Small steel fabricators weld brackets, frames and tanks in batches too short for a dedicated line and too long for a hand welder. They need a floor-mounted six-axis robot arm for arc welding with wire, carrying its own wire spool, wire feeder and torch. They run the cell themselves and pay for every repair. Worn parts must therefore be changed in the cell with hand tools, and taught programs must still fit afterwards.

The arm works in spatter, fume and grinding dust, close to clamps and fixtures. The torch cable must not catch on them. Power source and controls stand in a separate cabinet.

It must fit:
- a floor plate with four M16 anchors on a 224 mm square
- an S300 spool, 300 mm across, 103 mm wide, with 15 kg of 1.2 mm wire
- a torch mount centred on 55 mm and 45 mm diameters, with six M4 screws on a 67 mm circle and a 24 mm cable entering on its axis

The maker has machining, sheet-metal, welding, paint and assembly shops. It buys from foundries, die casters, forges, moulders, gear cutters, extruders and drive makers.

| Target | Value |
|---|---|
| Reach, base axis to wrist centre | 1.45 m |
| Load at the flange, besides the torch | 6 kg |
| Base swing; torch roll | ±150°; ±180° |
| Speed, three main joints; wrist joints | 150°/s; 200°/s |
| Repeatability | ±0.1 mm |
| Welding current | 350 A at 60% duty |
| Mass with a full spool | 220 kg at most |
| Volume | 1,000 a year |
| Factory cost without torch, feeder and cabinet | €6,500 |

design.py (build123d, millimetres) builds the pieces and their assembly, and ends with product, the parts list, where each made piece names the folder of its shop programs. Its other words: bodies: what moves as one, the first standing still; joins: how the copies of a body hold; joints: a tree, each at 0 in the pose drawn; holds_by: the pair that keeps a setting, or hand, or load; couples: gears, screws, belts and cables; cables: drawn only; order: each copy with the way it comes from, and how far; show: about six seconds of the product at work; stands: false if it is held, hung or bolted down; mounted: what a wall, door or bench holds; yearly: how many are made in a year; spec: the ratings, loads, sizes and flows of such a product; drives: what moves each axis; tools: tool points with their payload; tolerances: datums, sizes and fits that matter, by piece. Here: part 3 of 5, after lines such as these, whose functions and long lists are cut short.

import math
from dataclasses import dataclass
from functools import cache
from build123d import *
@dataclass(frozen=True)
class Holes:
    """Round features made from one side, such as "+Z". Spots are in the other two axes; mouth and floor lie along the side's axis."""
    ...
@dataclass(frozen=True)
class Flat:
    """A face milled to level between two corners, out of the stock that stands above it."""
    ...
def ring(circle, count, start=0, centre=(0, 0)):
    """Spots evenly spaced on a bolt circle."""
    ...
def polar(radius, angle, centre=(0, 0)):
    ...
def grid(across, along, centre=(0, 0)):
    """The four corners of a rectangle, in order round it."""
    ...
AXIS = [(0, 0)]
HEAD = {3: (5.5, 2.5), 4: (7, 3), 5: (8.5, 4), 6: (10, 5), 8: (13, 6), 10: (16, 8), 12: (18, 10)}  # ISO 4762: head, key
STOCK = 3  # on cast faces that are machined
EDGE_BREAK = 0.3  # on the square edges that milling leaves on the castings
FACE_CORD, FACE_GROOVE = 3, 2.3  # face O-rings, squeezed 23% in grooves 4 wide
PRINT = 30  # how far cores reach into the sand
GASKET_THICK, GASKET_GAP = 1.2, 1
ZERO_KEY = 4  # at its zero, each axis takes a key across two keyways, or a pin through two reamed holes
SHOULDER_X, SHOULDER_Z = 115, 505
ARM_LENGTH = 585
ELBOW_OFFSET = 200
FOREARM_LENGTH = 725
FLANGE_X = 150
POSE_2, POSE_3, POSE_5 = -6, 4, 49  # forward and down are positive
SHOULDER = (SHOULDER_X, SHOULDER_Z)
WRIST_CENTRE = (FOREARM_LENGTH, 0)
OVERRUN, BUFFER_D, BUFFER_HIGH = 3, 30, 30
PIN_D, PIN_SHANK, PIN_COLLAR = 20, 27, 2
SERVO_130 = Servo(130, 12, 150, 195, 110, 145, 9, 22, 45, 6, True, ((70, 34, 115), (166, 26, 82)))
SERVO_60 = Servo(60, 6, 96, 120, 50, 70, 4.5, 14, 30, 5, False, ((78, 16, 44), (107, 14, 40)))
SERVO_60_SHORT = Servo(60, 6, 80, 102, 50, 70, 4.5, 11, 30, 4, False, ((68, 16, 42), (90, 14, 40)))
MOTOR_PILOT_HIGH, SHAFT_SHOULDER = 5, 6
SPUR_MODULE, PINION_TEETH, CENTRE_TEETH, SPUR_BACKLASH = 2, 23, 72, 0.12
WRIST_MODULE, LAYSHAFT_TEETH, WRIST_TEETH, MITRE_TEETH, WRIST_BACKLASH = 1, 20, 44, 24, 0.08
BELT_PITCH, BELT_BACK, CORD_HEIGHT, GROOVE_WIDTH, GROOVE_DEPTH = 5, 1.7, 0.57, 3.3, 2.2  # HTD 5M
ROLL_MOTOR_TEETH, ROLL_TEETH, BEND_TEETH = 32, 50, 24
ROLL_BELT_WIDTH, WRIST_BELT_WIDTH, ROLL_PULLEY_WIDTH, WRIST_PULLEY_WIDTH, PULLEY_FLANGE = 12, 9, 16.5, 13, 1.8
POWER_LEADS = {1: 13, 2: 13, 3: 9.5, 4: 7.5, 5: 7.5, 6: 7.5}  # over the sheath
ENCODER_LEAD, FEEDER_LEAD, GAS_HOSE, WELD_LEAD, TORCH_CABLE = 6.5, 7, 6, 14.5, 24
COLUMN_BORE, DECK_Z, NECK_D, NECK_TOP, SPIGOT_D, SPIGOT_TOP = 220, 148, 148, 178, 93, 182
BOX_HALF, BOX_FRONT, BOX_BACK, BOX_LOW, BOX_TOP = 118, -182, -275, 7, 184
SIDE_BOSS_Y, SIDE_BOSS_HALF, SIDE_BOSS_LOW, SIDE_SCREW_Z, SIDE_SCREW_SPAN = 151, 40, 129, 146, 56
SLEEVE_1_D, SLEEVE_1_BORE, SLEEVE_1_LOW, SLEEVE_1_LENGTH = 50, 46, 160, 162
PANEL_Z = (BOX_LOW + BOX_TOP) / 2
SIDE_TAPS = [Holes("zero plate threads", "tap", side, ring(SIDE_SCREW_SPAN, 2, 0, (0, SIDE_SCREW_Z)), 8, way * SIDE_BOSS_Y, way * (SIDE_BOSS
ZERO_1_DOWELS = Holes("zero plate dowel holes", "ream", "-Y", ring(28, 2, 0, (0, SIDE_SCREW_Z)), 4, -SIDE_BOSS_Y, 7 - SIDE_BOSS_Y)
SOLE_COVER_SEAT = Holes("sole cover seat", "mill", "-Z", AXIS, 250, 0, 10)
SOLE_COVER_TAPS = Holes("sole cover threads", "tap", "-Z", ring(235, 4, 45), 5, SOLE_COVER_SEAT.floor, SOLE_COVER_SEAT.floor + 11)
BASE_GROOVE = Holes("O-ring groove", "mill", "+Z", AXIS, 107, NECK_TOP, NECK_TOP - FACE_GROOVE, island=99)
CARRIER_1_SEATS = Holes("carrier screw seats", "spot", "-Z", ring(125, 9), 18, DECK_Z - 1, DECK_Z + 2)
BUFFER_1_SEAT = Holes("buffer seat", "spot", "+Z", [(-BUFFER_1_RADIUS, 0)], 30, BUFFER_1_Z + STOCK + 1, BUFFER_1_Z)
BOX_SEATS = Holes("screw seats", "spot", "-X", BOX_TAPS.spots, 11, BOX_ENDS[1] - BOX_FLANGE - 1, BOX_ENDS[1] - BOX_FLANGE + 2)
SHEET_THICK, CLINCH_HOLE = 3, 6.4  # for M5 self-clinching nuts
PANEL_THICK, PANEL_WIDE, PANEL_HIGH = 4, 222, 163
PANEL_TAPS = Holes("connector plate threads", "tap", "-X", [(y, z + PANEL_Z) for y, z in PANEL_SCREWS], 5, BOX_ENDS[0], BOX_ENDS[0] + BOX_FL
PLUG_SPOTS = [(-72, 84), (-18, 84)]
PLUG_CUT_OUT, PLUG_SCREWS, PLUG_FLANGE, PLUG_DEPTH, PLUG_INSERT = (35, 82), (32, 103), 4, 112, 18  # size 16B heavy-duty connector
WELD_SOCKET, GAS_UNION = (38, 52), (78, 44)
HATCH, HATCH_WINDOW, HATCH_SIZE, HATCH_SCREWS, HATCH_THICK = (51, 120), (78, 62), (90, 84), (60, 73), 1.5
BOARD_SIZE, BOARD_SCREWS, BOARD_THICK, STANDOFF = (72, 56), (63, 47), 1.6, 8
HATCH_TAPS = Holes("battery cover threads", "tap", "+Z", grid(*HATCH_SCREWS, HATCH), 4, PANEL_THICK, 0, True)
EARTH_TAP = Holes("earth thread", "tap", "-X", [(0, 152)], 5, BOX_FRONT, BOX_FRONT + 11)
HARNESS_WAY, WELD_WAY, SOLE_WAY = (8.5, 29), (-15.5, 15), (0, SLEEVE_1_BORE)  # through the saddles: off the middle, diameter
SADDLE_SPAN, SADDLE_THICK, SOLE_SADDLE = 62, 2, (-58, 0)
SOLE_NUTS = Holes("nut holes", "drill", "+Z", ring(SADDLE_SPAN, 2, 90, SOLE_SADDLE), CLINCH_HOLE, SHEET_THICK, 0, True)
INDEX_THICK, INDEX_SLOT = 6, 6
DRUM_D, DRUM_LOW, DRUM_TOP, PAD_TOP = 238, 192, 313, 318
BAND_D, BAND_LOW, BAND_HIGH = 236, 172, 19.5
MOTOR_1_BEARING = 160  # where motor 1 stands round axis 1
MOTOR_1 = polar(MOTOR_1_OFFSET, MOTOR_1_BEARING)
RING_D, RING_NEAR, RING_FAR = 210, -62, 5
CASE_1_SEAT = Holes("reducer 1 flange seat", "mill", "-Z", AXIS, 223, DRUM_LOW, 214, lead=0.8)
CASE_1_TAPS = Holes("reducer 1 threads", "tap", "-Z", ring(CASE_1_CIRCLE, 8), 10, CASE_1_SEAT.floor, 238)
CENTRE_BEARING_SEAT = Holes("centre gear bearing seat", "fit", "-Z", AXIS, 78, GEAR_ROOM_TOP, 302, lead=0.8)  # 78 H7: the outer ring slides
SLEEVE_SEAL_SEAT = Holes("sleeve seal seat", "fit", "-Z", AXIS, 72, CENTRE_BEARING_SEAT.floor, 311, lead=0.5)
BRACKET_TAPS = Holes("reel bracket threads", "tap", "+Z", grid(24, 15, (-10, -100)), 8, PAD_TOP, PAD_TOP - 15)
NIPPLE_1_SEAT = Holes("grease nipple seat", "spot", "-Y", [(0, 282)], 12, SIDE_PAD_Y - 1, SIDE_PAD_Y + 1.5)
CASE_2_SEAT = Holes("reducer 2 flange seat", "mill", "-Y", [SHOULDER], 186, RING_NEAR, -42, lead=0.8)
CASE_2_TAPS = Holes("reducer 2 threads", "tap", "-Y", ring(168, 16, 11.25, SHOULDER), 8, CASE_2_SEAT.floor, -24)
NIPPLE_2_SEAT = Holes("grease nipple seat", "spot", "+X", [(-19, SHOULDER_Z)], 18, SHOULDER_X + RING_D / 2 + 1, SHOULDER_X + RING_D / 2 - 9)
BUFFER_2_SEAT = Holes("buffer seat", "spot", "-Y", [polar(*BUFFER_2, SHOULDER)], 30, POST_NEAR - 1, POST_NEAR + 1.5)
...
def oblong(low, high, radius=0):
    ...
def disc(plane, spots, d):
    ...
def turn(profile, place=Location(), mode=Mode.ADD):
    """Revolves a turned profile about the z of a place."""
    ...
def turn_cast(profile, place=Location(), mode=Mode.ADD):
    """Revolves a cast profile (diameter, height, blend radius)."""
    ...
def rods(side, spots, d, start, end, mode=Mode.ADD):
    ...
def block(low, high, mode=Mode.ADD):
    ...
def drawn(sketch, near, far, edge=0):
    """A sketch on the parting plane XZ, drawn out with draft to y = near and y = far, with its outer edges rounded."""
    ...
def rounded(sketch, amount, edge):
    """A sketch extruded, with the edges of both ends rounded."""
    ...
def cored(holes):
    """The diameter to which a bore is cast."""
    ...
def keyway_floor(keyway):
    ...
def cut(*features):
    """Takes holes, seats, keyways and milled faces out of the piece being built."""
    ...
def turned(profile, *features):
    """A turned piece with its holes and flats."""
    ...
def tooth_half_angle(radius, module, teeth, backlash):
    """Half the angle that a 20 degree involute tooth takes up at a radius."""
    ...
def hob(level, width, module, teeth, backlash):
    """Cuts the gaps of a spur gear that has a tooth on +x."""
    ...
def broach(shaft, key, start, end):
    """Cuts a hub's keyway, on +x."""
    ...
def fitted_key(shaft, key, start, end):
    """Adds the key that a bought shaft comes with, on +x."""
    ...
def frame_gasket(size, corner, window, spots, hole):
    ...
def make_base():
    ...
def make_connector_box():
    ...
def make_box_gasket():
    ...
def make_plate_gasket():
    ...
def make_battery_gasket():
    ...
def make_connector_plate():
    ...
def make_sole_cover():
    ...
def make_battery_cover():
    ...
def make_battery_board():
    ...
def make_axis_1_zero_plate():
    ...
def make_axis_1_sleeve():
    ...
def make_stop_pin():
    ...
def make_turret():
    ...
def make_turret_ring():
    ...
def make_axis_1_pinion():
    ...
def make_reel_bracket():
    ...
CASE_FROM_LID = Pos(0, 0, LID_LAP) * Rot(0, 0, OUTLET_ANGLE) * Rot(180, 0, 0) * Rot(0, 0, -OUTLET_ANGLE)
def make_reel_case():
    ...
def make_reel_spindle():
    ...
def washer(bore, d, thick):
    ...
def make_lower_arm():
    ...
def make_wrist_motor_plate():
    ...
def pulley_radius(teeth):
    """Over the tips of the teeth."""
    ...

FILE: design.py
def pulley_profile(teeth, bore, width):
    d = 2 * pulley_radius(teeth)
    return [(bore, 0, 0.3), (d + 6, 0, 0.3), (d + 6, PULLEY_FLANGE, 0.5), (d, PULLEY_FLANGE), (d, width, 0.3), (bore, width, 0.3)]


def pulley_tap(teeth, bore, width):
    return Holes("set screw thread", "tap", "-X", [(0, width / 2)], 4, -pulley_radius(teeth), 0.5 - bore / 2, True)


def pulley(teeth, bore, width, key):
    """A toothed pulley with one flange; a key drives it, and a set screw in a tooth gap keeps it in its place."""
    with BuildPart() as part:
        turn(pulley_profile(teeth, bore, width))
        with BuildSketch(Plane.XY.offset(PULLEY_FLANGE)):
            with PolarLocations(pulley_radius(teeth), teeth):
                SlotOverall(2 * GROOVE_DEPTH, GROOVE_WIDTH)
        extrude(amount=width, mode=Mode.SUBTRACT)
        broach(bore, key, 0, width)
        cut(pulley_tap(teeth, bore, width))
    return part.part


ROLL_MOTOR_PULLEY = (ROLL_MOTOR_TEETH, SERVO_60.shaft, ROLL_PULLEY_WIDTH, SERVO_60.key)
ROLL_PULLEY = (ROLL_TEETH, HOLLOW_SHAFT_4, ROLL_PULLEY_WIDTH, ROLL_KEY)
WRIST_PULLEY = (BEND_TEETH, SERVO_60_SHORT.shaft, WRIST_PULLEY_WIDTH, SERVO_60_SHORT.key)


def make_roll_motor_pulley():
    return pulley(*ROLL_MOTOR_PULLEY)


def make_roll_pulley():
    return pulley(*ROLL_PULLEY)


def make_wrist_pulley():
    return pulley(*WRIST_PULLEY)


# ======== Forearm
def beam_outline(plane, radius, boss=0):
    """The dog-leg of a beam and its cover, at a radius round its centre line, less the bosses of the cover screws."""
    mitre = radius / math.cos(math.radians(BEAM_RISE / 2))
    with BuildSketch(plane) as sketch:
        with BuildLine():
            under, above = ([polar(radius, side, BEAM_HEEL), polar(mitre, side + BEAM_RISE / 2, BEAM_KNEE), polar(radius, side + BEAM_RISE, WRIST_CENTRE)] for side in (-90, 90))
            FilletPolyline(*under, radius=radius)
            ThreePointArc(under[-1], polar(radius, BEAM_RISE, WRIST_CENTRE), above[-1])
            FilletPolyline(*above[::-1], radius=2 * BEAM_R - radius)
            ThreePointArc(above[0], polar(radius, 180, BEAM_HEEL), under[0])
        make_face()
        if boss:
            with Locations(*COVER_SPOTS):
                Circle(boss, mode=Mode.SUBTRACT)
    return sketch.sketch


def hood_section(x, half):
    return outline(Plane.YZ.offset(x), half + [(-c[0], *c[1:]) for c in half[-2:0:-1]])


@cache
def forearm_casting():
    with BuildPart() as part:
        add(drawn(beam_outline(Plane.XZ, BEAM_R), -BEAM_FACE - STOCK, BEAM_FACE + STOCK))
        loft([hood_section(ROOT_FRONT - 8, HOOD_ROOT), hood_section(HOOD_END, HOOD_TIP)], ruled=True)
        turn_cast([(0, ROOT_BACK - 6), (ROOT_D, ROOT_BACK - 2), (ROOT_D, ROOT_FRONT, 4), (0, ROOT_FRONT + 6)], at("+X", (0, 0), 0))
        fillet(part.edges(Select.NEW), 5)
        add(drawn(outline(Plane.XZ, oblong((ROOT_BACK + 1, -24), (ROOT_FRONT - 2, 24), 5)), -ROOT_D / 2 - 3, 0, 1.5))
        lug_x, lug_z = ZERO_5_SEAT.spots[0]
        add(drawn(outline(Plane.XZ, oblong((lug_x - 30, lug_z - 14), (lug_x + 12, lug_z + 14), 7)), ZERO_5_SEAT.mouth + 1, 0, 2))
    return part.part


@cache
def forearm_core():
    """The open cable channel, the gap between the beams with its recesses, the motor room and the belt pockets."""
    with BuildPart() as part:
        for way in (-1, 1):
            add(rounded(beam_outline(Plane.XZ.offset(-way * POCKET_FLOOR), BEAM_R - BEAM_WALL), -way * (BEAM_FACE + STOCK + 4 - POCKET_FLOOR), 2.5))
        rods("+Y", COVER_SPOTS, 2 * COVER_BOSS_R, -100, 100, Mode.SUBTRACT)
        for pads, seat in zip(PLATE_PADS, WRIST_SEATS):
            way = way_of(pads.side)
            rods(pads.side, pads.spots, 14, 0, way * (SEAT_Y + STOCK), Mode.SUBTRACT)
            rods(seat.side, seat.spots, seat.d - 2, 0, way * (SEAT_Y + STOCK), Mode.SUBTRACT)
        low, high = WRIST_MOTOR_Z - 33, WRIST_MOTOR_Z + 33
        add(rounded(outline(Plane.XZ.offset(-MOTOR_ROOM_HALF), oblong((MOTOR_6[0] - 34, low - 3), (MOTOR_5[0] + 35, high + 1), 8)), 2 * MOTOR_ROOM_HALF, 3))
        extrude(outline(Plane.XZ, oblong((MOTOR_5[0] - 47, low + 0.5), (MOTOR_5[0] + 33, high), 8)), SEAT_Y + 6)
        extrude(outline(Plane.XZ, oblong((MOTOR_6[0] - 33, low + 0.5), (MOTOR_6[0] + 47, high), 8)), -SEAT_Y - 6)
        extrude(outline(Plane.XY.offset(-12), oblong(*grid(*LEAD_WINDOW, LEAD_HATCH)[::2], 6)), -30)
        bore = cored(ROOT_CABLE_WAY)
        turn_cast([(0, ROOT_BACK - PRINT - 3), (bore, ROOT_BACK - PRINT), (bore - 2, ROOT_FRONT + 12), (0, ROOT_FRONT + 12)], at("+X", (0, 0), 0))
        back, front = ROOT_FRONT + 3, FOREARM_LENGTH + 115
        channel = [(back, 100, 8), (back, CHANNEL_FLOOR, 8), (GAP_BACK, CHANNEL_FLOOR, CHANNEL_LIP), (GAP_BACK, -140, 8), (front, -140, 8), (front, 100, 8)]
        add(drawn(outline(Plane.XZ, channel), -BEAM_GAP, BEAM_GAP, 5))
        for recess in BEAM_RECESSES:
            add(rounded(outline(Plane.XZ.offset(-BEAM_GAP - BEAM_RECESS), recess), 2 * (BEAM_GAP + BEAM_RECESS), 2.5))
    return part.part


ZERO_4_GROOVE = Flat("zeroing keyway", "-Y", (ROOT_BACK - 4, -ZERO_KEY / 2), (ROOT_FRONT + 4, ZERO_KEY / 2), -ROOT_D / 2 - 0.5, 3)

def make_forearm():
    with BuildPart() as part:
        add(forearm_casting())
        add(forearm_core(), mode=Mode.SUBTRACT)
        cut(
            ROOT_FACE, ROOT_PILOT, SLEEVE_4_SEAT, ROOT_CABLE_WAY, ROOT_TAPS, ROOT_HOLES, LEAD_COVER_SEAT, LEAD_COVER_TAPS,
            *BEAM_FACES, *COVER_TAPS, *PLATE_PADS, *PLATE_TAPS, *WRIST_SEATS,
            CASE_5_PILOT, CASE_5_TAPS, SUPPORT_SEAT, ZERO_5_SEAT, ZERO_5_TAP, FOREARM_ZERO_HOLE, ZERO_4_GROOVE,
        )
    return part.part


def cover_dome(inset, low):
    """The cover's outside, or its inside at an inset, from a level up to the crown."""
    with BuildPart() as part:
        extrude(beam_outline(Plane.XY.offset(low), COVER_R - inset - low * math.tan(math.radians(COVER_DRAFT))), 30, taper=COVER_DRAFT)
        crown = [(x, z - inset, 12) for x, z in COVER_CROWN[1:-1]]
        (x0, z0), (x1, z1) = COVER_CROWN[0], COVER_CROWN[-1]
        extrude(outline(Plane.XZ, [(x0, -10), (x0, z0 - inset), *crown, (x1, z1 - inset), (x1, -10)]), 150, both=True, mode=Mode.INTERSECT)
        top = {e for face in part.faces() if face.normal_at().Z > 0.8 for e in face.edges()}
        wall = {e for face in part.faces() if abs(face.normal_at().Z) < 0.3 for e in face.edges()}
        fillet(ShapeList(top & wall).sort_by(Axis.X), 3 if inset else 4)
    return part.part


@cache
def cover_casting():
    with BuildPart() as room:
        add(cover_dome(COVER_WALL + 1, -STOCK))
        with Locations(*[(*spot, -STOCK - 1) for spot in COVER_SPOTS]):
            Cone(10, 12, 30, align=(Align.CENTER, Align.CENTER, Align.MIN), mode=Mode.SUBTRACT)
    with BuildPart() as part:
        add(cover_dome(0, -COVER_STOCK))
        add(room.part, mode=Mode.SUBTRACT)
        with Locations(*[(*spot, COVER_SCALLOPS.floor + 1) for spot in COVER_SPOTS]):
            Cone(COVER_SCALLOPS.d / 2 - 1.5, COVER_SCALLOPS.d / 2 - 0.6, 14, align=(Align.CENTER, Align.CENTER, Align.MIN), mode=Mode.SUBTRACT)
    return part.part


@cache
def milled_cover():
    with BuildPart() as part:
        add(cover_casting())
        cut(COVER_FACE, COVER_SCALLOPS, COVER_HOLES)
    return part.part


def borders_scallop(edge):
    """Whether an edge is a scallop's rim, or the open edge of its floor."""
    x, y, z = edge @ 0.5
    d = round(2 * min(math.dist((x, y), spot) for spot in COVER_SPOTS), 1)
    return COVER_HOLES.d < d < COVER_SCALLOPS.d if round(z, 1) == COVER_SCALLOPS.floor else d == COVER_SCALLOPS.d and z > COVER_SCALLOPS.floor


def make_right_cover():
    with BuildPart() as part:
        add(milled_cover())
        chamfer(part.edges().filter_by(borders_scallop), EDGE_BREAK)
    return part.part


def make_left_cover():
    with BuildPart() as part:
        mirror(make_right_cover(), Plane.XY)
    return part.part


def make_cover_gasket():
    with BuildPart() as part:
        with BuildSketch():
            add(beam_outline(Plane.XY, COVER_R - 0.3))
            add(beam_outline(Plane.XY, BEAM_R - BEAM_WALL, COVER_BOSS_R), mode=Mode.SUBTRACT)
            with Locations(*COVER_SPOTS):
                Circle(4.5 / 2, mode=Mode.SUBTRACT)
        extrude(amount=GASKET_THICK)
    return part.part


def make_lead_cover():
    with BuildPart() as part:
        with BuildSketch():
            RectangleRounded(*LEAD_COVER, 10)
            for spots, d in ((grid(*LEAD_SCREWS), 4.5), (LEAD_ENTRIES, LEAD_ENTRY_D)):
                with Locations(*spots):
                    Circle(d / 2, mode=Mode.SUBTRACT)
        extrude(amount=LEAD_COVER_THICK)
    return part.part


def make_lead_gasket():
    return frame_gasket(LEAD_COVER, 10, LEAD_WINDOW, grid(*LEAD_SCREWS), 4.5)


# ======== Wrist
@cache
def wrist_casting():
    with BuildPart() as part:
        front = WRIST_BARREL_BACK + 12
        with BuildSketch(Plane.XZ, mode=Mode.PRIVATE) as cheek:
            with BuildLine():
                ThreePointArc((0, WRIST_R), (-WRIST_R, 0), (0, -WRIST_R))
                FilletPolyline((0, -WRIST_R), (front, -WRIST_R), (front, WRIST_R), (0, WRIST_R), radius=8)
            make_face()
        add(drawn(cheek.sketch, 1 - WRIST_HALF, WRIST_HALF - 1, 5))
        add(drawn(disc(Plane.XZ, AXIS, 66), -WRIST_HALF - STOCK, WRIST_HALF + STOCK))
        add(drawn(outline(Plane.XZ, oblong((RIDGE_BACK, 10), (front, RIDGE_TOP), 12)), 0, WRIST_HALF - 3, 8))
        barrel = [(0, WRIST_BARREL_BACK - 5), (WRIST_BARREL_D, WRIST_BARREL_BACK, 3), (WRIST_BARREL_D, WRIST_BARREL_FRONT + 8), (0, WRIST_BARREL_FRONT + 8)]
        turn_cast(barrel, at("+X", (0, 0), 0))
        add(drawn(outline(Plane.XZ, oblong((-80, -80), (WRIST_BARREL_FRONT + 4, 80))), -70, 70), mode=Mode.INTERSECT)
    return part.part


@cache
def wrist_core():
    """The slot between the cheeks, open above and below for the torch cable."""
    with BuildPart() as part:
        add(drawn(outline(Plane.XZ, oblong((-70, -80), (SLOT_END, 84), 8)), NEAR_CHEEK, FAR_CHEEK, 5))
    return part.part


def make_wrist_housing():
    with BuildPart() as part:
        add(wrist_casting())
        add(wrist_core(), mode=Mode.SUBTRACT)
        cut(
            *CHEEK_FACES, OUTPUT_5_FACE, OUTPUT_5_PILOT, OUTPUT_5_HOLES, BEVEL_ROOM, OUTPUT_5_SEATS, TRUNNION_TAPS, WRIST_ZERO_HOLE,
            WRIST_FACE, SPUR_ROOM, SPUR_SEAL_SEAT, SLEEVE_6_SEAT, WRIST_CABLE_WAY, LAYSHAFT_SEAT, LAYSHAFT_WAY, CASE_6_TAPS,
            SPACER_WAY, SPACER_TAP, SPUR_GREASE_TAP, BEVEL_GREASE_WAY, BEVEL_GREASE_TAP,
        )
    return part.part


def make_axis_6_sleeve():
    with BuildPart() as part:
        turn(SLEEVE_6)
    return part.part


def make_trunnion():
    with BuildPart() as part:
        turn(TRUNNION)
        cut(TRUNNION_HOLES)
    return part.part


def make_cross_shaft():
    with BuildPart() as part:
        turn(CROSS_SHAFT)
        cut(MITRE_KEYWAY, PULLEY_KEYWAY)
    return part.part


def make_layshaft():
    with BuildPart() as part:
        turn(LAYSHAFT)
        hob(SPUR_X - LAYSHAFT_X, SPUR_WIDTH, WRIST_MODULE, LAYSHAFT_TEETH, WRIST_BACKLASH)
        cut(MITRE_KEYWAY)
    return part.part


def make_bearing_spacer():
    with BuildPart() as part:
        turn(SPACER)
    return part.part


def make_wrist_gear():
    with BuildPart() as part:
        turn(WRIST_GEAR)
        hob(0, SPUR_WIDTH, WRIST_MODULE, WRIST_TEETH, WRIST_BACKLASH)
    return part.part


def make_wrist_ring():
    with BuildPart() as part:
        turn(WRIST_RING)
        cut(WRIST_RING_SEATS, WRIST_RING_HOLES, RING_ZERO_KEYWAY)
    return part.part


def make_tool_flange():
    with BuildPart() as part:
        turn(TOOL_FLANGE)
        cut(FLANGE_SEATS, FLANGE_HOLES, TOOL_TAPS, TOOL_DOWEL, FLANGE_ZERO_KEYWAY)
    return part.part


# ======== Standard parts
def hexagon(level, flats):
    with BuildSketch(Plane.XY.offset(level)) as sketch:
        RegularPolygon(flats / 2, 6, major_radius=False)
    return sketch.sketch


@cache
def cap_screw(d, length):
    head, key = HEAD[d]
    with BuildPart() as part:
        turn([(0, -length), (d, -length, min(0.12 * d, 0.6)), (d, 0), (head, 0), (head, d, 0.1 * d), (0, d)])
        extrude(hexagon(d, key), -0.55 * d, mode=Mode.SUBTRACT)
    return part.part


@cache
def set_screw(d, length):
    with BuildPart() as part:
        turn([(0, -length), (d, -length, 0.12 * d), (d, 0), (0, 0)])
        extrude(hexagon(0, d / 2), -0.39 * length, mode=Mode.SUBTRACT)
    return part.part


def dowel(d, length):
    return turned([(0, 0), (d, 0, 0.1 * d), (d, length, 0.1 * d), (0, length)])


def diamond_pin(d, shank):
    """A locating pin whose wider head is caught between arm and carrier; it bears only on two lands, on y, so that it clocks the carrier without fighting the pilot."""
    with BuildPart() as part:
        turn([(0, 0), (d - PILOT_PLAY, 0), (d - PILOT_PLAY, d + 1, 0.1 * d), (0, d + 1)])
        extrude(outline(Plane.XY, [(0.45 * d, 0), (0, 0.7 * d), (-0.45 * d, 0), (0, -0.7 * d)]), d + 1, mode=Mode.INTERSECT)
        turn([(0, -DOWEL_SHANK), (shank + 0.03, -DOWEL_SHANK, 0.1 * shank), (shank + 0.03, 0), (0, 0)])  # s6, for a hole reamed H7
    return part.part


def parallel_key(keyway):
    """A DIN 6885 A key as it lies in its keyway."""
    with BuildPart() as part:
        extrude(keyway_floor(keyway), keyway.d, point(keyway.side, (0, 0), way_of(keyway.side)))
    return part.part


def nut(d, flats, thick):
    with BuildPart() as part:
        extrude(hexagon(0, flats), thick)
        Hole(d / 2)
    return part.part


def bearing(bore, d, width):
    """Inner and outer ring."""
    third = (d - bore) * 0.325
    inner = turned([(bore, 0, 0.3), (bore + third, 0), (bore + third, width), (bore, width, 0.3)])
    return inner, turned([(bore + third + 0.1, 0), (d, 0, 0.3), (d, width, 0.3), (bore + third + 0.1, width)])


def floating_bearing(bore, d, width):
    rings, ball = bearing(bore, d, width), (d - bore) / 4
    with BuildPart() as inner:
        add(rings[0])
        with Locations((0, 0, width / 2)):
            Torus((bore + d) / 4, ball / 2)
    with BuildPart() as outer:
        add(rings[1])
        with Locations((0, 0, width / 2)):
            Torus((bore + d) / 4, (ball + 0.1) / 2, mode=Mode.SUBTRACT)
    return inner.part, outer.part


def o_ring(pilot):
    with BuildPart() as part:
        Torus(pilot / 2 - O_RING_GROOVE[0] + O_RING_CORD / 2, O_RING_CORD / 2)
    return part.part


def face_ring(seat):
    """An O-ring on the floor of a face groove."""
    with BuildPart() as part:
        Torus((seat.d + seat.island) / 4, FACE_CORD / 2)
    return up(FACE_CORD / 2) * part.part


def groove(pilot, middle):
    """An O-ring's groove in the profile of a pilot."""
    root, half = pilot - 2 * O_RING_GROOVE[0], O_RING_GROOVE[1] / 2
    return [(pilot, middle - half), (root, middle - half), (root, middle + half), (pilot, middle + half)]


def lip_seal(shaft, d, width):
    return turned([(shaft + 3, 0), (d, 0, 0.4), (d, width), (d - 4, width), (d - 4, 2), (shaft + 6, 2), (shaft + 4, width - 1), (shaft - 0.3, width - 2)])


def grease_nipple():
    with BuildPart() as part:
        turn([(0, -5), (6, -5, 0.5), (6, 0), (4.5, 0), (4.5, 5), (6.5, 7), (4, 10), (0, 10)])
        extrude(hexagon(0, 7), 3)
    return part.part


def bulkhead_union():
    with BuildPart() as part:
        turn([(0, -14), (12, -14, 0.6), (12, 12), (15, 13), (15, 25, 1), (0, 25)])
        extrude(hexagon(0, 17), 5)
        Hole(4 / 2)
    return part.part


def liner_coupling():
    """The wire runs in through a flared ceramic eye; its hose plugs onto the other end."""
    with BuildPart() as part:
        turn([(0, -12), (12, -12, 0.6), (12, 22), (15, 23), (15, 40, 1), (0, 40)])
        extrude(hexagon(0, 17), 5)
        turn_cast([(0, -12), (9, -12), (2.5, -6, 12), (2.5, 24), (9, 24), (9, 40), (0, 40)], mode=Mode.SUBTRACT)
    return part.part


def connector():
    """Bulkhead housing, insert and plugged hood."""
    with BuildPart() as part:
        extrude(outline(Plane.XY, oblong((-22.5, -58), (22.5, 58), 4)), PLUG_FLANGE)
        extrude(outline(Plane.XY, oblong((-21.5, -47), (21.5, 47), 5)), 58)
        loft([outline(Plane.XY.offset(z), oblong((-wide, -high), (wide, high), 5)) for z, wide, high in ((58, 21.5, 47), (PLUG_DEPTH, 20, 38))])
        turn([(0, PLUG_DEPTH), (26, PLUG_DEPTH), (26, PLUG_DEPTH + 10), (20, PLUG_DEPTH + 11), (20, PLUG_DEPTH + 42, 3), (0, PLUG_DEPTH + 42)])
        extrude(outline(Plane.XY, oblong((-17, -39), (17, 39), 2)), -PLUG_INSERT)
        rods("+Z", grid(*PLUG_SCREWS), 4.5, 0, PLUG_FLANGE, Mode.SUBTRACT)
    return part.part


def ring_lug():
    with BuildPart() as part:
        add(washer(5.3, 10, 1))
        block((-10, -2, 0), (-4, 2, 1))
        rods("+X", [(0, 2.4)], 4.5, -16, -8)
    return part.part


def grommet(hole, bore):
    """For a hole in the elbow's side; z = 0 is the outer face."""
    return turned([(bore, 3), (hole + 8, 3, 1), (hole + 8, 0), (hole, 0), (hole, -ELBOW_WALL), (hole + 3, -ELBOW_WALL), (hole, -ELBOW_WALL - 1.5), (bore, -ELBOW_WALL - 1.5)])


def lead_entry():
    """A split grommet in the lead cover, for the two leads of a wrist motor."""
    hole, top = LEAD_ENTRY_D, LEAD_COVER_THICK
    with BuildPart() as part:
        turn([(0, -2), (hole, -2), (hole + 3, 0), (hole, 0), (hole, top), (hole + 4, top), (hole + 4, top + 2, 1), (0, top + 2)])
        for way, d in ((-1, POWER_LEADS[5]), (1, ENCODER_LEAD)):
            rods("+Z", [(0, way * LEAD_PITCH / 2)], d, -2, top + 2, Mode.SUBTRACT)
    return part.part


def cable_saddle(*ways):
    half = max(abs(x) + d / 2 for x, d in ways) + SADDLE_THICK
    top = max(d for _, d in ways) + SADDLE_THICK
    with BuildPart() as part:
        block((-SADDLE_SPAN / 2 - 6, -6, 0), (SADDLE_SPAN / 2 + 6, 6, SADDLE_THICK))
        extrude(outline(Plane.XZ, [(-half, 0), (half, 0), (half, top, top / 2), (-half, top, top / 2)]), 6, both=True)
        for x, d in ways:
            extrude(outline(Plane.XZ, [(x - d / 2, 0), (x + d / 2, 0), (x + d / 2, d, d / 2 - 1), (x - d / 2, d, d / 2 - 1)]), 6, both=True, mode=Mode.SUBTRACT)
        rods("+Z", ring(SADDLE_SPAN, 2), 5.8, 0, SADDLE_THICK, Mode.SUBTRACT)
    return part.part


def belt(teeth, other_teeth, span, width):
    """From a pulley at the origin to one on +x; its teeth are left off"""
    with BuildPart() as part:
        with BuildSketch():
            for rise, mode in ((BELT_BACK, Mode.ADD), (0.02, Mode.SUBTRACT)):
                first, second = pulley_radius(teeth) + rise, pulley_radius(other_teeth) + rise
                leave = math.degrees(math.acos((first - second) / span))
                with BuildLine():
                    near = ThreePointArc(polar(first, leave), (-first, 0), polar(first, -leave))
                    far = ThreePointArc(polar(second, -leave, (span, 0)), (span + second, 0), polar(second, leave, (span, 0)))
                    Line(near @ 1, far @ 0)
                    Line(far @ 1, near @ 0)
                make_face(mode=mode)
        extrude(amount=width)
    return part.part


def mitre_gear():
    """A straight bevel gear with the apex of its cone at the origin."""
    virtual, cone = MITRE_TEETH * math.sqrt(2), WRIST_MODULE * MITRE_TEETH / math.sqrt(2)
    flank = []
    for height in (-1.3, -0.8, -0.4, 0, 0.5, 1, 1.6):
        back = cone + height * WRIST_MODULE
        flank.append((back / (2 * cone - back), 180 / MITRE_TEETH - math.sqrt(2) * tooth_half_angle(back, WRIST_MODULE, virtual, WRIST_BACKLASH)))
    gap = [(slope, half) for slope, half in flank] + [(slope, -half) for slope, half in flank[::-1]]
    with BuildPart() as cutter:
        loft([outline(Plane.XY.offset(z), [polar(slope * z, half) for slope, half in gap]) for z in (7, 13.4)], ruled=True)
    with BuildPart() as part:
        turn(MITRE_BLANK)
        with PolarLocations(0, MITRE_TEETH, 180 / MITRE_TEETH):
            add(cutter.part, mode=Mode.SUBTRACT)
        broach(MITRE_BLANK[0][0], MITRE_KEY, 0, MITRE_BLANK[-1][1])
        cut(MITRE_TAP)
    return part.part


# ======== Motors and reducers
def shaft_tap(servo):
    return Holes("end thread", "tap", "+Z", AXIS, 6, servo.reach, servo.reach - 16)


def rotor_profile(servo, gap):
    """Encoder disc, brake disc and magnet core on their shaft; with a gap, the room for them."""
    shaft, points = servo.shaft + 3 + gap / 8, []
    for d, start, end in ((0.4, servo.length - 12, servo.length - 14), (0.6, servo.body - 10, servo.body - 15), (0.52, 0.66 * servo.body, servo.flange + 8)):
        points += [(shaft, -start - gap), (d * servo.frame + 2 * gap, -start - gap), (d * servo.frame + 2 * gap, gap - end), (shaft, gap - end)]
    return [(0, points[0][1]), *points[1:], (shaft, SHAFT_SHOULDER)]


@cache
def motor(servo):
    """Stator, brake and encoder in their housing, and the rotor; the flange's face is z = 0."""
    half, notch = servo.frame / 2, servo.circle / math.sqrt(8) - 0.95 * servo.hole
    with BuildPart() as stator:
        with BuildSketch():
            RectangleRounded(servo.frame, servo.frame, servo.frame / 12)
        extrude(amount=-servo.flange)
        with BuildSketch():
            RectangleRounded(servo.frame, 2 * notch, 3)
            RectangleRounded(2 * notch, servo.frame, 3)
        extrude(amount=-servo.body)
        turn([(0, -servo.length), (0.78 * servo.frame, -servo.length, 3), (0.82 * servo.frame, -servo.body), (0, -servo.body)])
        seal = groove(servo.pilot, 2.6) if servo.in_grease else []
        turn([(0, 0), (servo.pilot - PILOT_PLAY, 0), *seal, (servo.pilot - PILOT_PLAY, MOTOR_PILOT_HIGH, 0.3), (0, MOTOR_PILOT_HIGH)])
        for behind, d, high in servo.plugs:
            block((0, -d / 2 - 2, -behind - d / 2 - 2), (half + 6, d / 2 + 2, d / 2 + 2 - behind))
            rods("+X", [(0, -behind)], d, half, high)
        rods("+Z", ring(servo.circle, 4, 45), servo.hole, -servo.flange, 0, Mode.SUBTRACT)
        turn([*rotor_profile(servo, 0.5), (0, SHAFT_SHOULDER)], mode=Mode.SUBTRACT)
    with BuildPart() as rotor:
        turn([*rotor_profile(servo, 0), (servo.shaft, SHAFT_SHOULDER), (servo.shaft, servo.reach, 0.5), (0, servo.reach)])
        fitted_key(servo.shaft, servo.key, SHAFT_SHOULDER + 4, servo.reach - 2)
        if servo.in_grease:
            cut(shaft_tap(servo))
    return stator.part, rotor.part


def hollow_cycloidal():
    """Case, carrier and centre gear of reducer 1; the carrier's face is z = 0."""
    low, high, pilot = BAND_LOW + BAND_HIGH - NECK_TOP, CASE_1_SEAT.floor - NECK_TOP, PILOT_1 - PILOT_PLAY
    with BuildPart() as case:
        turn([(150.1, low), (222, low, 0.5), (222, high, 1), (pilot, high), *groove(PILOT_1, high + 8), (pilot, 64, 1), (150.1, 64)])
        rods("+Z", CASE_1_TAPS.spots, 11, low, high, Mode.SUBTRACT)
    carrier = turned([(SPIGOT_D, 0, 0.5), (150, 0, 0.8), (150, 68, 1), (66, 68), (66, 5), (SPIGOT_D, 5)], CARRIER_1_TAPS)
    with BuildPart() as centre:
        tip, top, end = SPUR_MODULE * (CENTRE_TEETH + 2), CENTRE_WHEEL_Z + CENTRE_WHEEL_WIDTH, CENTRE_BEARING_SEAT.floor - NECK_TOP
        turn([(52, 10), (65.9, 10), (65.9, CENTRE_WHEEL_Z), (tip, CENTRE_WHEEL_Z), (tip, top), (65, top), (65, end - 10), (60, end - 10), (60, end, 0.5), (52, end)])
        hob(CENTRE_WHEEL_Z, CENTRE_WHEEL_WIDTH, SPUR_MODULE, CENTRE_TEETH, SPUR_BACKLASH)
    return case.part, carrier, centre.part


def input_gear_end(unit):
    return unit.motor_face + unit.servo.reach + 6


def cycloidal(unit):
    """Case, carrier with its three crank gears, and input gear."""
    servo, sleeve = unit.servo, unit.servo.shaft + 11
    with BuildPart() as case:
        nose, pilot, hub = unit.taps.mouth - 6, unit.pilot - PILOT_PLAY, unit.carrier - PILOT_PLAY
        turn([(hub + 0.1, -20), (pilot, -20, 1), *groove(unit.pilot, -8), (pilot, 0), (unit.flange, 0, 0.6), (unit.flange, unit.thick, 0.5), (pilot, unit.thick), (pilot, nose, 1), (hub + 0.1, nose)])
        rods("+Z", unit.spots, unit.hole, 0, unit.thick, Mode.SUBTRACT)
    with BuildPart() as carrier:
        turn([(sleeve + 1, -12), (hub, -12), (hub, unit.taps.mouth, 0.6), (sleeve + 1, unit.taps.mouth)])
        wheel = (unit.carrier - sleeve) / 2 - 2
        rods("+Z", ring(sleeve + wheel + 1.4, 3, 90), wheel, -19, -12)
        cut(unit.taps, unit.dowel)
    with BuildPart() as gear:
        start, end = unit.motor_face + SHAFT_SHOULDER, input_gear_end(unit)
        turn([(servo.shaft, start, 0.3), (sleeve, start), (sleeve, end, 1), (6.6, end), (6.6, end - 5.5), (servo.shaft, end - 5.5)])
        broach(servo.shaft, servo.key, start, end - 5.5)
    return case.part, carrier.part, gear.part


def roll_reducer():
    """Circular spline, flexspline with its output flange, and hollow wave generator."""
    start, face = ROLL_PULLEY_X - CASE_4_PILOT.floor, ROOT_PILOT.floor - CASE_4_PILOT.floor
    pilot, flange = CASE_4_PILOT.d - PILOT_PLAY, ROOT_PILOT.d - PILOT_PLAY
    case = turned([(64.1, 0), (pilot, 0, 1), (pilot, 43, 0.5), (97.1, 43), (97.1, 10), (64.1, 10)], CASE_4_TAPS)
    output = turned([(94, 12), (97, 12), (97, 44), (flange, 44, 0.5), (flange, face, 0.5), (55, face), (55, 44), (94, 44)], Holes("screw holes", "drill", "+Z", COLLAR_HOLES.spots, 5.5, face, 44, True))
    with BuildPart() as wave:
        turn([(55, start), (HOLLOW_SHAFT_4, start, 0.5), (HOLLOW_SHAFT_4, 14), (93.6, 14), (93.6, 30), (HOLLOW_SHAFT_4, 30), (HOLLOW_SHAFT_4, 43), (55, 43)])
        fitted_key(HOLLOW_SHAFT_4, ROLL_KEY, start + 2, start + ROLL_PULLEY_WIDTH - 2)
    return case, output, wave.part


def bend_reducer():
    end = PULLEY_Y + WRIST_PULLEY_WIDTH - SEAT_Y
    case = turned([(56.1, -11), (72, -11, 0.5), (72, 0), (91, 0, 0.3), (91, 8, 0.5), (64, 8), (64, 15, 1), (15.1, 15), (15.1, 11), (56.1, 11)], Holes("screw holes", "drill", "+Z", ring(82, 8, 22.5), 4.5, 8, 0, True))
    output = turned([(0, -22), (OUTPUT_5_PILOT.d - 0.01, -22, 0.6), (OUTPUT_5_PILOT.d - 0.01, -16), (56, -16, 0.4), (56, -5), (52, -5), (52, 9), (50, 9), (50, -5), (0, -5)], OUTPUT_5_TAPS)
    with BuildPart() as wave:
        turn([(0, 2), (49.6, 2), (49.6, 9), (15, 9), (15, 17), (11, 17), (11, end, 0.5), (0, end)])
        fitted_key(SERVO_60_SHORT.shaft, SERVO_60_SHORT.key, 18, end - 2)
    return case, output, wave.part


def flange_reducer():
    case = turned([(35.1, -2.5), (90, -2.5, 0.4), (90, 0), (110, 0, 0.3), (110, 7, 0.5), (88, 7), (88, 14, 0.5), (80.1, 14), (80.1, 1), (35.1, 1)], Holes("screw holes", "drill", "+Z", CASE_6_TAPS.spots, 4.5, 7, 0, True))
    output = turned([(77, 2), (80, 2), (80, 23, 0.5), (29, 23), (29, 12), (77, 12)], OUTPUT_6_TAPS)
    return case, output, turned([(29, -17), (HOLLOW_SHAFT_6, -17, 0.5), (HOLLOW_SHAFT_6, 3), (76.6, 3), (76.6, 10), (29, 10)])


# ======== Welding equipment
def wire_reel():
    return turned([(50.5, 0), (300, 0), (300, 6), (280, 6), (280, REEL_WIDTH - 6), (300, REEL_WIDTH - 6), (300, REEL_WIDTH), (50.5, REEL_WIDTH)])


def wire_feeder():
    """Foot, flat motor, gear case and roller plate; a pressure knob; the brass outlet with its terminal bar."""
    line, (low, high) = ELBOW_OFFSET - FEEDER_Z, FEEDER_BRACKET
    with BuildPart() as body:
        extrude(outline(Plane.XY, [(*low, 4), (-30, low[1], 4), (-30, -80, 4), (80, -80, 4), (80, -36, 4), (40, -36, 4), (40, high[1], 4), (low[0], high[1], 4)]), FEEDER_FOOT)
        flat_motor = [(0, 12), (88, 12), (92, 40), (FEEDER_MOTOR_D, 42, 3), (FEEDER_MOTOR_D, 72, 3), (130, 74), (126, 82, 2), (44, 82), (42, 85), (26, 85), (26, 82), (14, 82), (14, 85), (0, 85)]
        turn(flat_motor, at("-Y", FEEDER_MOTOR, 0))
        rods("-Y", ring(64, 2, 0, FEEDER_MOTOR), 15, -72, -86, Mode.SUBTRACT)
        with Locations(at("-Y", polar(30, 50, FEEDER_MOTOR), -82, -48)):
            Box(46, 11, 6)
        extrude(outline(Plane.XZ, oblong((-74, line - 34), (86, line + 28), 8)), 13, both=True)
        rods("+X", [(0, line)], 16, FEEDER_INLET, -70)
        block((48, 12, line - 34), (VALVE_FRONT, VALVE_SIDE, line + 10))  # gas valve and 24 V socket
        rods("+Z", FEEDER_TAPS.spots, 8.5, 0, FEEDER_FOOT, Mode.SUBTRACT)
        cut(KNOB_TAPS, OUTLET_TAP)
    knob = turned([(0, -10), (8, -10, 0.6), (8, 0), (16, 0), (16, 16), (22, 19), (22, 46, 2), (0, 46)])
    with BuildPart() as outlet:
        turn([(0, 75), (12, 75, 0.8), (12, 86), (22, 86), (22, 104), (30, 104), (30, FEEDER_OUTLET, 1), (0, FEEDER_OUTLET)], at("+X", (0, line), 0))
        block((88, -TERMINAL_BAR, line - 5), (FEEDER_OUTLET - 1, 0, line + 5))
    return body.part, knob, outlet.part


def torch():
    """Insulating base, mount, neck, gas nozzle and contact tip."""
    base = turned(TORCH_BASE, TORCH_SEATS, Holes("screw holes", "drill", "+Z", TOOL_TAPS.spots, 4.5, TORCH_SEATS.floor, 0, True))
    with BuildPart() as body:
        turn(TORCH_BODY)
        block((-9, 10, 72), (9, 30, 116))
        block((-8, 10, 148), (8, NECK_TAP.mouth, 168))
        cut(TORCH_SEATS, NECK_TAP)
    with BuildPart() as neck:
        with BuildLine():
            FilletPolyline((0, 0, NECK_START), (0, 0, NECK_KNEE), NECK_END.position, radius=70)
        with BuildSketch(Plane.XY.offset(NECK_START)):
            Circle(NECK_TUBE / 2)
            Circle(3, mode=Mode.SUBTRACT)
        sweep()
        turn([(6, 0), (14, 0), (14, 12), (10, 12), (10, 26), (6, 26)], NECK_END)
        with Locations(*[NECK_END * at(side, (0, 15), 0) for side in ("+X", "+Y")]):
            Cylinder(3.5 / 2, 12, mode=Mode.SUBTRACT)
    nozzle = turned([(14, 0), (20, 0), (20, NOZZLE_LENGTH, 1), (15, NOZZLE_LENGTH), (15, 12), (14, 12)])
    tip = turned([(1.4, 19), (6, 19), (6, 26), (9, 26), (9, 42), (5, NOZZLE_LENGTH + STICK_OUT), (1.4, NOZZLE_LENGTH + STICK_OUT)])
    return base, body.part, neck.part, nozzle, tip


# ======== Places
WORLD = Location()
ARM = Pos(SHOULDER_X, 0, SHOULDER_Z) * Rot(0, POSE_2, 0)
ELBOW = ARM * Pos(0, 0, ARM_LENGTH) * Rot(0, POSE_3, 0)
FORE = ELBOW * Pos(0, 0, ELBOW_OFFSET)
WRIST = FORE * Pos(FOREARM_LENGTH, 0, 0) * Rot(0, POSE_5, 0)
TOOL = WRIST * at("+X", (0, 0), FLANGE_X)
NECK_END = Pos(0, 0, NECK_KNEE) * Rot(NECK_ANGLE, 0, 0) * Pos(0, 0, NECK_RUN)
PANEL_X = BOX_BACK - PANEL_THICK

HATCH_X = PANEL_X - GASKET_GAP - HATCH_THICK
PLUGS = [at("-X", spot, PANEL_X) for spot in PLUG_SPOTS]
HATCH_AT = at("+X", HATCH, HATCH_X)
BOARD_AT = HATCH_AT * Pos(0, 0, STANDOFF)
BUFFERS = [*sunk(BUFFER_1_SEAT), *sunk(BUFFER_2_SEAT), ELBOW * sunk(BUFFER_3_SEAT)[0], ARM * sunk(ARM_BUFFER_SEAT)[0]]
DRAINS = [*[ARM * sunk(seat)[0] for seat in DRAIN_SEATS], *sunk(DRAIN_1_SEAT)]
BAND_AT = at("+Z", (0, 0), BAND_LOW, BAND_TURN)
SUMP_AT = BAND_AT * sunk(SUMP_SEAT)[0]
LEAD_SEAT_AT = FORE * at("+Z", LEAD_HATCH, LEAD_COVER_SEAT.level)
LEAD_ENTRIES_AT = [LEAD_SEAT_AT * at("+Z", spot, GASKET_GAP, 180 * k) for k, spot in enumerate(LEAD_ENTRIES)]
SQUEEZED = Pos(0, 0, (GASKET_GAP - GASKET_THICK) / 2)
MOTOR_1_AT, ROTOR_1_AT = (at("-Z", MOTOR_1, PAD_TOP, quarter - MOTOR_1_BEARING) for quarter in (90, 0))
PINION_Z = PAD_TOP - SHAFT_SHOULDER - PINION_LENGTH
MOTOR_2_AT, REDUCER_2_AT = at("-Y", SHOULDER, RING_FAR, -90), at("-Y", SHOULDER, CASE_2_SEAT.floor, -90)
MOTOR_3_AT, REDUCER_3_AT = ELBOW * at("-Y", (0, 0), MOTOR_3_FACE.floor), ELBOW * at("-Y", (0, 0), CASE_3_SEAT.floor)
MOTOR_4_AT, REDUCER_4_AT = ELBOW * at("+X", MOTOR_4, BELT_CASE_BACK - MOTOR_PLATE_THICK), FORE * at("+X", (0, 0), CASE_4_PILOT.floor)
MOTOR_5_AT, REDUCER_5_AT = FORE * at("-Y", MOTOR_5, -SEAT_Y), FORE * at("-Y", WRIST_CENTRE, -SEAT_Y)
MOTOR_6_AT, REDUCER_6_AT = FORE * at("+Y", MOTOR_6, SEAT_Y), WRIST * at("+X", (0, 0), WRIST_BARREL_FRONT)
HALF_TURN = Rot(0, 0, 180)
ROLL_PULLEY_X = BELT_CASE_BACK - MOTOR_PLATE_THICK + SERVO_60.reach - ROLL_PULLEY_WIDTH
ROLL_MOTOR_PULLEY_AT, ROLL_PULLEY_AT = ELBOW * at("+X", MOTOR_4, ROLL_PULLEY_X), FORE * at("-X", (0, 0), ROLL_PULLEY_X + ROLL_PULLEY_WIDTH)
LAY_TURN = 180 / LAYSHAFT_TEETH
CROSS_TURN = 180 / MITRE_TEETH - LAY_TURN
LAY_AT, CROSS_AT = WRIST * at("+X", (LAYSHAFT_Y, 0), 0, LAY_TURN + 180), WRIST * at("+Y", (0, 0), 0, CROSS_TURN)
MITRES = [LAY_AT, CROSS_AT * Pos(0, 0, LAYSHAFT_Y)]
PULLEY_END = PULLEY_Y + WRIST_PULLEY_WIDTH
WRIST_PULLEYS = [FORE * at("-Y", MOTOR_5, -PULLEY_Y), FORE * at("+Y", WRIST_CENTRE, -PULLEY_END), FORE * at("-Y", MOTOR_6, PULLEY_END), CROSS_AT * Pos(0, 0, PULLEY_Y)]
BELT_Y = PULLEY_Y + (WRIST_PULLEY_WIDTH - WRIST_BELT_WIDTH) / 2
REEL_AT = at("-Y", SHOULDER, BRACKET_Y - CASE_WALL)
LID_AT = at("-Y", SHOULDER, BRACKET_Y - CASE_DEEP + LID_LAP)
SADDLES = [at("+Z", BRACKET_SADDLE, PAD_TOP + BRACKET_THICK, BRACKET_SADDLE_TURN), ARM * at("-Y", ARM_SADDLE, ARM_SADDLE_SEATS.floor)]
SOLE_AT, SOLE_SADDLE_AT = Pos(0, 0, SOLE_COVER_SEAT.floor - SHEET_THICK), at("+Z", SOLE_SADDLE, SOLE_COVER_SEAT.floor, 90)
FEEDER_AT, FEEDER_BRACKET_AT = ELBOW * Pos(0, 0, FEEDER_Z), ELBOW * Pos(0, 0, SHELF_Z)


def up(height):
    return Pos(0, 0, height)


def motor_screws(place, servo):
    return [place * at("-Z", spot, -servo.flange) for spot in ring(servo.circle, 4, 45)]


def hub_screw(height, shaft, d, length):
    """A set screw opposite the key, with its tip on the shaft."""
    return at("-X", (0, height), -shaft / 2 - length) * set_screw(d, length)


def belt_slope(span):
    return math.degrees(math.asin(-WRIST_MOTOR_Z / span))


if __name__ == "__main__":
    case_1, carrier_1, centre_gear = hollow_cycloidal()
    case_2, carrier_2, input_2 = cycloidal(REDUCER_2)
    case_3, carrier_3, input_3 = cycloidal(REDUCER_3)
    case_4, output_4, wave_4 = roll_reducer()
    case_5, output_5, wave_5 = bend_reducer()
    case_6, output_6, wave_6 = flange_reducer()
    feeder, feeder_knob, feeder_outlet = wire_feeder()
    torch_base, torch_mount, torch_neck, gas_nozzle, contact_tip = torch()
    bearing_6812, bearing_6801, bearing_688 = floating_bearing(60, 78, 10), bearing(12, 21, 5), bearing(8, 16, 5)
    stop_pin, buffer = make_stop_pin(), turned([(PIN_D, PIN_COLLAR), (BUFFER_D, PIN_COLLAR, 0.5), (BUFFER_D, BUFFER_HIGH, 1), (PIN_D, BUFFER_HIGH)])
    washer_8, washer_10, entry, mitre_key = washer(8.4, 16, 1.6), washer(10.5, 20, 2), lead_entry(), parallel_key(MITRE_KEYWAY)
    spur_seal = turned([(37, 0), (SPUR_SEAL_SEAT.d, 0, 0.3), (SPUR_SEAL_SEAT.d, 4), (40, 4), (40, 1.5), (38.5, 1.5), (36.5, 3.5), (HOLLOW_SHAFT_6 - 0.3, 2.5)])
    wrist_plate, wrist_pulley, gasket = make_wrist_motor_plate(), make_wrist_pulley(), make_cover_gasket()
    plug, union, union_nut, nipple, saddle, mitre = connector(), bulkhead_union(), nut(12, 18, 6), grease_nipple(), cable_saddle(HARNESS_WAY, WELD_WAY), mitre_gear()
    standoff, end_washer, drain_seal, case_spacer = washer(3, 4.2, STANDOFF), washer(6.6, 28, 3), washer(8.2, 12, 1), washer(8.5, 12, CASE_WALL)
    clinch_nut = turned([(5, -0.9), (CLINCH_HOLE, -0.9), (CLINCH_HOLE, 0), (8.7, 0), (8.7, 2), (5, 2)])
    bush_end = 0.3 - FEEDER_FOOT - FEEDER_PAD_THICK
    bush = turned([(6.2, bush_end), (8, bush_end), (8, 0), (13, 0), (13, 1.6), (6.2, 1.6)])
    insert = turned([(4, 0), (LID_SCREW_CORE + 0.08, 0, 0.3), (LID_SCREW_CORE + 0.08, -3), (8, -3), (8, -4.5), (4, -4.5)])
    gasket_y = BEAM_FACE + GASKET_GAP / 2

    assembly = Compound(children=[
        make_base(),  # Base-1
        sunk(BASE_GROOVE)[0] * face_ring(BASE_GROOVE),  # Base O-ring-1
        up(SLEEVE_1_LOW) * make_axis_1_sleeve(),  # Axis 1 sleeve-1
        at("-Y", (0, SIDE_SCREW_Z), -SIDE_BOSS_Y) * make_axis_1_zero_plate(),  # Axis 1 zero plate-1
        *[place * cap_screw(8, 20) for place in over(SIDE_TAPS[0], INDEX_THICK)],  # Axis 1 zero plate screw
        *[place * up(INDEX_THICK - 12) * dowel(4, 12) for place in over(ZERO_1_DOWELS)],  # Zero plate dowel
        *[place * buffer for place in BUFFERS],  # Stop buffer
        *[place * stop_pin for place in BUFFERS],  # Stop pin
        SOLE_AT * make_sole_cover(),  # Sole cover-1
        *[place * cap_screw(5, 12) for place in over(SOLE_COVER_TAPS, SHEET_THICK)],  # Sole cover screw
        SOLE_SADDLE_AT * cable_saddle(SOLE_WAY),  # Base cable saddle-1
        at("-X", (0, PANEL_Z), BOX_FRONT) * SQUEEZED * make_box_gasket(),  # Box gasket-1
        make_connector_box(),  # Connector box-1
        *[place * cap_screw(5, 16) for place in sunk(BOX_SEATS)],  # Connector box screw
        at("+X", (0, PANEL_Z), BOX_BACK) * SQUEEZED * make_plate_gasket(),  # Plate gasket-1
        at("+X", (0, 0), PANEL_X) * make_connector_plate(),  # Connector plate-1
        *[SOLE_AT * place * Rot(180, 0, 0) * clinch_nut for place in sunk(SOLE_NUTS)],  # Clinch nut
        *[place * cap_screw(5, 16) for place in over(PANEL_TAPS, GASKET_GAP + PANEL_THICK)],  # Connector plate screw
        PLUGS[0] * plug,  # Motor connector-1
        PLUGS[1] * plug,  # Encoder connector-1
        *[place * Pos(*spot, PLUG_FLANGE) * cap_screw(4, 8) for place in PLUGS for spot in grid(*PLUG_SCREWS)],  # Connector screw
        at("-X", WELD_SOCKET, PANEL_X) * turned([(0, -30), (12, -30), (12, -16), (24, -16, 1), (24, 0), (34, 0), (32, 22, 1), (13, 22), (13, 2), (0, 2)]),  # Welding socket-1
        at("+X", WELD_SOCKET, BOX_BACK) * nut(24, 30, 6),  # Socket nut-1
        at("-X", GAS_UNION, PANEL_X) * union,  # Gas union-1
        at("+X", GAS_UNION, BOX_BACK) * union_nut,  # Union nut-1
        over(EARTH_TAP)[0] * ring_lug(),  # Earth lug-1
        over(EARTH_TAP, 1)[0] * cap_screw(5, 10),  # Earth screw-1
        at("-X", HATCH, PANEL_X) * SQUEEZED * make_battery_gasket(),  # Battery gasket-1
        HATCH_AT * make_battery_cover(),  # Battery cover-1
        *[at("-X", spot, HATCH_X) * cap_screw(4, 8) for spot in HATCH_TAPS.spots],  # Battery cover screw
        *[HATCH_AT * Pos(*spot) * standoff for spot in grid(*BOARD_SCREWS)],  # Standoff
        BOARD_AT * make_battery_board(),  # Battery board-1
        *[BOARD_AT * Pos(*spot, BOARD_THICK) * cap_screw(3, 8) for spot in grid(*BOARD_SCREWS)],  # Board screw

        make_turret(),  # Turret-1
        up(NECK_TOP) * case_1,  # Reducer 1 case-1
        up(NECK_TOP) * carrier_1,  # Reducer 1 carrier-1
        at("+Z", (0, 0), NECK_TOP, MOTOR_1_BEARING) * centre_gear,  # Reducer 1 centre gear-1
        up(CASE_1_SEAT.floor + 8) * o_ring(PILOT_1),  # Reducer 1 O-ring-1
        *[place * cap_screw(10, 45) for place in sunk(CARRIER_1_SEATS)],  # Carrier 1 screw
        BAND_AT * make_turret_ring(),  # Turret ring-1
        BAND_AT * sunk(BAND_GROOVE)[0] * face_ring(BAND_GROOVE),  # Turret ring O-ring-1
        SUMP_AT * washer(6.2, 10, 1),  # Sump seal-1
        SUMP_AT * up(1) * cap_screw(6, 10),  # Sump screw-1
        BAND_AT * up(TURRET_SEAL_Z) * lip_seal(*TURRET_SEAL),  # Turret seal-1
        *[BAND_AT * place * washer_10 for place in sunk(BAND_SEATS)],  # Case 1 washer
        *[BAND_AT * place * up(2) * cap_screw(10, 55) for place in sunk(BAND_SEATS)],  # Case 1 screw
        up(CENTRE_BEARING_SEAT.floor - 10) * bearing_6812[0],  # Centre bearing inner ring-1
        up(CENTRE_BEARING_SEAT.floor - 10) * bearing_6812[1],  # Centre bearing outer ring-1
        sunk(SLEEVE_SEAL_SEAT)[0] * lip_seal(SLEEVE_1_D, SLEEVE_SEAL_SEAT.d, 8),  # Sleeve seal-1
        MOTOR_1_AT * motor(SERVO_130)[0],  # Motor 1 stator-1
        ROTOR_1_AT * motor(SERVO_130)[1],  # Motor 1 rotor-1
        at("+Z", MOTOR_1, PINION_Z, MOTOR_1_BEARING) * make_axis_1_pinion(),  # Axis 1 pinion-1
        at("-Z", MOTOR_1, PINION_Z) * end_washer,  # Shaft end washer-1
        at("-Z", MOTOR_1, PINION_Z - 3) * cap_screw(6, 16),  # Shaft end screw with thread lock-1
        *[place * up(input_gear_end(unit)) * cap_screw(6, 16) for place, unit in ((REDUCER_2_AT, REDUCER_2), (REDUCER_3_AT, REDUCER_3))],  # Shaft end screw with thread lock
        *[place * up(2.6) * o_ring(SERVO_130.pilot) for place in (MOTOR_1_AT, MOTOR_2_AT)],  # Large motor O-ring
        *[place * cap_screw(8, 25) for seat in (MOTOR_1_AT, MOTOR_2_AT) for place in motor_screws(seat, SERVO_130)],  # Large motor screw
        *[frame * sunk(seat)[0] * nipple for frame, seat in ((WORLD, NIPPLE_1_SEAT), (WORLD, NIPPLE_2_SEAT), (ELBOW, NIPPLE_3_SEAT))],  # Grease nipple

        MOTOR_2_AT * motor(SERVO_130)[0],  # Motor 2 stator-1
        MOTOR_2_AT * motor(SERVO_130)[1],  # Motor 2 rotor-1
        REDUCER_2_AT * case_2,  # Reducer 2 case-1
        ARM * at("-Y", (0, 0), CASE_2_SEAT.floor) * carrier_2,  # Reducer 2 carrier-1
        REDUCER_2_AT * input_2,  # Reducer 2 input gear-1
        REDUCER_2_AT * up(-8) * o_ring(REDUCER_2.pilot),  # Reducer 2 O-ring-1
        *[place * cap_screw(8, 35) for place in over(CASE_2_TAPS, REDUCER_2.thick)],  # Case 2 screw
        ARM * make_lower_arm(),  # Lower arm-1
        *[ARM * place * washer_10 for place in sunk(CARRIER_2_SEATS)],  # Carrier 2 washer
        *[ARM * place * up(2) * cap_screw(10, 35) for place in sunk(CARRIER_2_SEATS)],  # Carrier 2 screw
        ARM * over(ARM_DOWELS[0])[0] * Rot(0, 0, -DOWEL_2_BEARING) * diamond_pin(DOWEL_2_HEAD, ARM_DOWELS[0].d),  # Carrier 2 dowel-1
        *[ARM * place * washer_8 for place in sunk(CARRIER_3_SEATS)],  # Carrier 3 washer
        *[ARM * place * up(1.6) * cap_screw(8, 25) for place in sunk(CARRIER_3_SEATS)],  # Carrier 3 screw
        ARM * over(ARM_DOWELS[1])[0] * Rot(0, 0, -DOWEL_3_BEARING) * diamond_pin(DOWEL_3_HEAD, ARM_DOWELS[1].d),  # Carrier 3 dowel-1
        *[ARM * sunk(seat)[0] * face_ring(seat) for seat in ARM_GROOVES],  # Arm O-ring
        *[place * drain_seal for place in DRAINS],  # Drain seal
        *[place * up(1) * cap_screw(8, 10) for place in DRAINS],  # Drain screw
        ARM * sunk(ZERO_3_SEAT)[0] * cap_screw(8, 10),  # Axis 3 zero screw-1

        up(PAD_TOP) * make_reel_bracket(),  # Reel bracket-1
        *[place * cap_screw(8, 20) for place in over(BRACKET_TAPS, BRACKET_THICK)],  # Reel bracket screw
        *[place * saddle for place in SADDLES],  # Cable saddle
        *[place * Pos(*spot, SADDLE_THICK) * cap_screw(5, 10) for place in (*SADDLES, SOLE_SADDLE_AT) for spot in ring(SADDLE_SPAN, 2)],  # Saddle screw
        LID_AT * CASE_FROM_LID * make_reel_case(),  # Reel case-1
        REEL_AT * make_reel_spindle(),  # Reel spindle-1
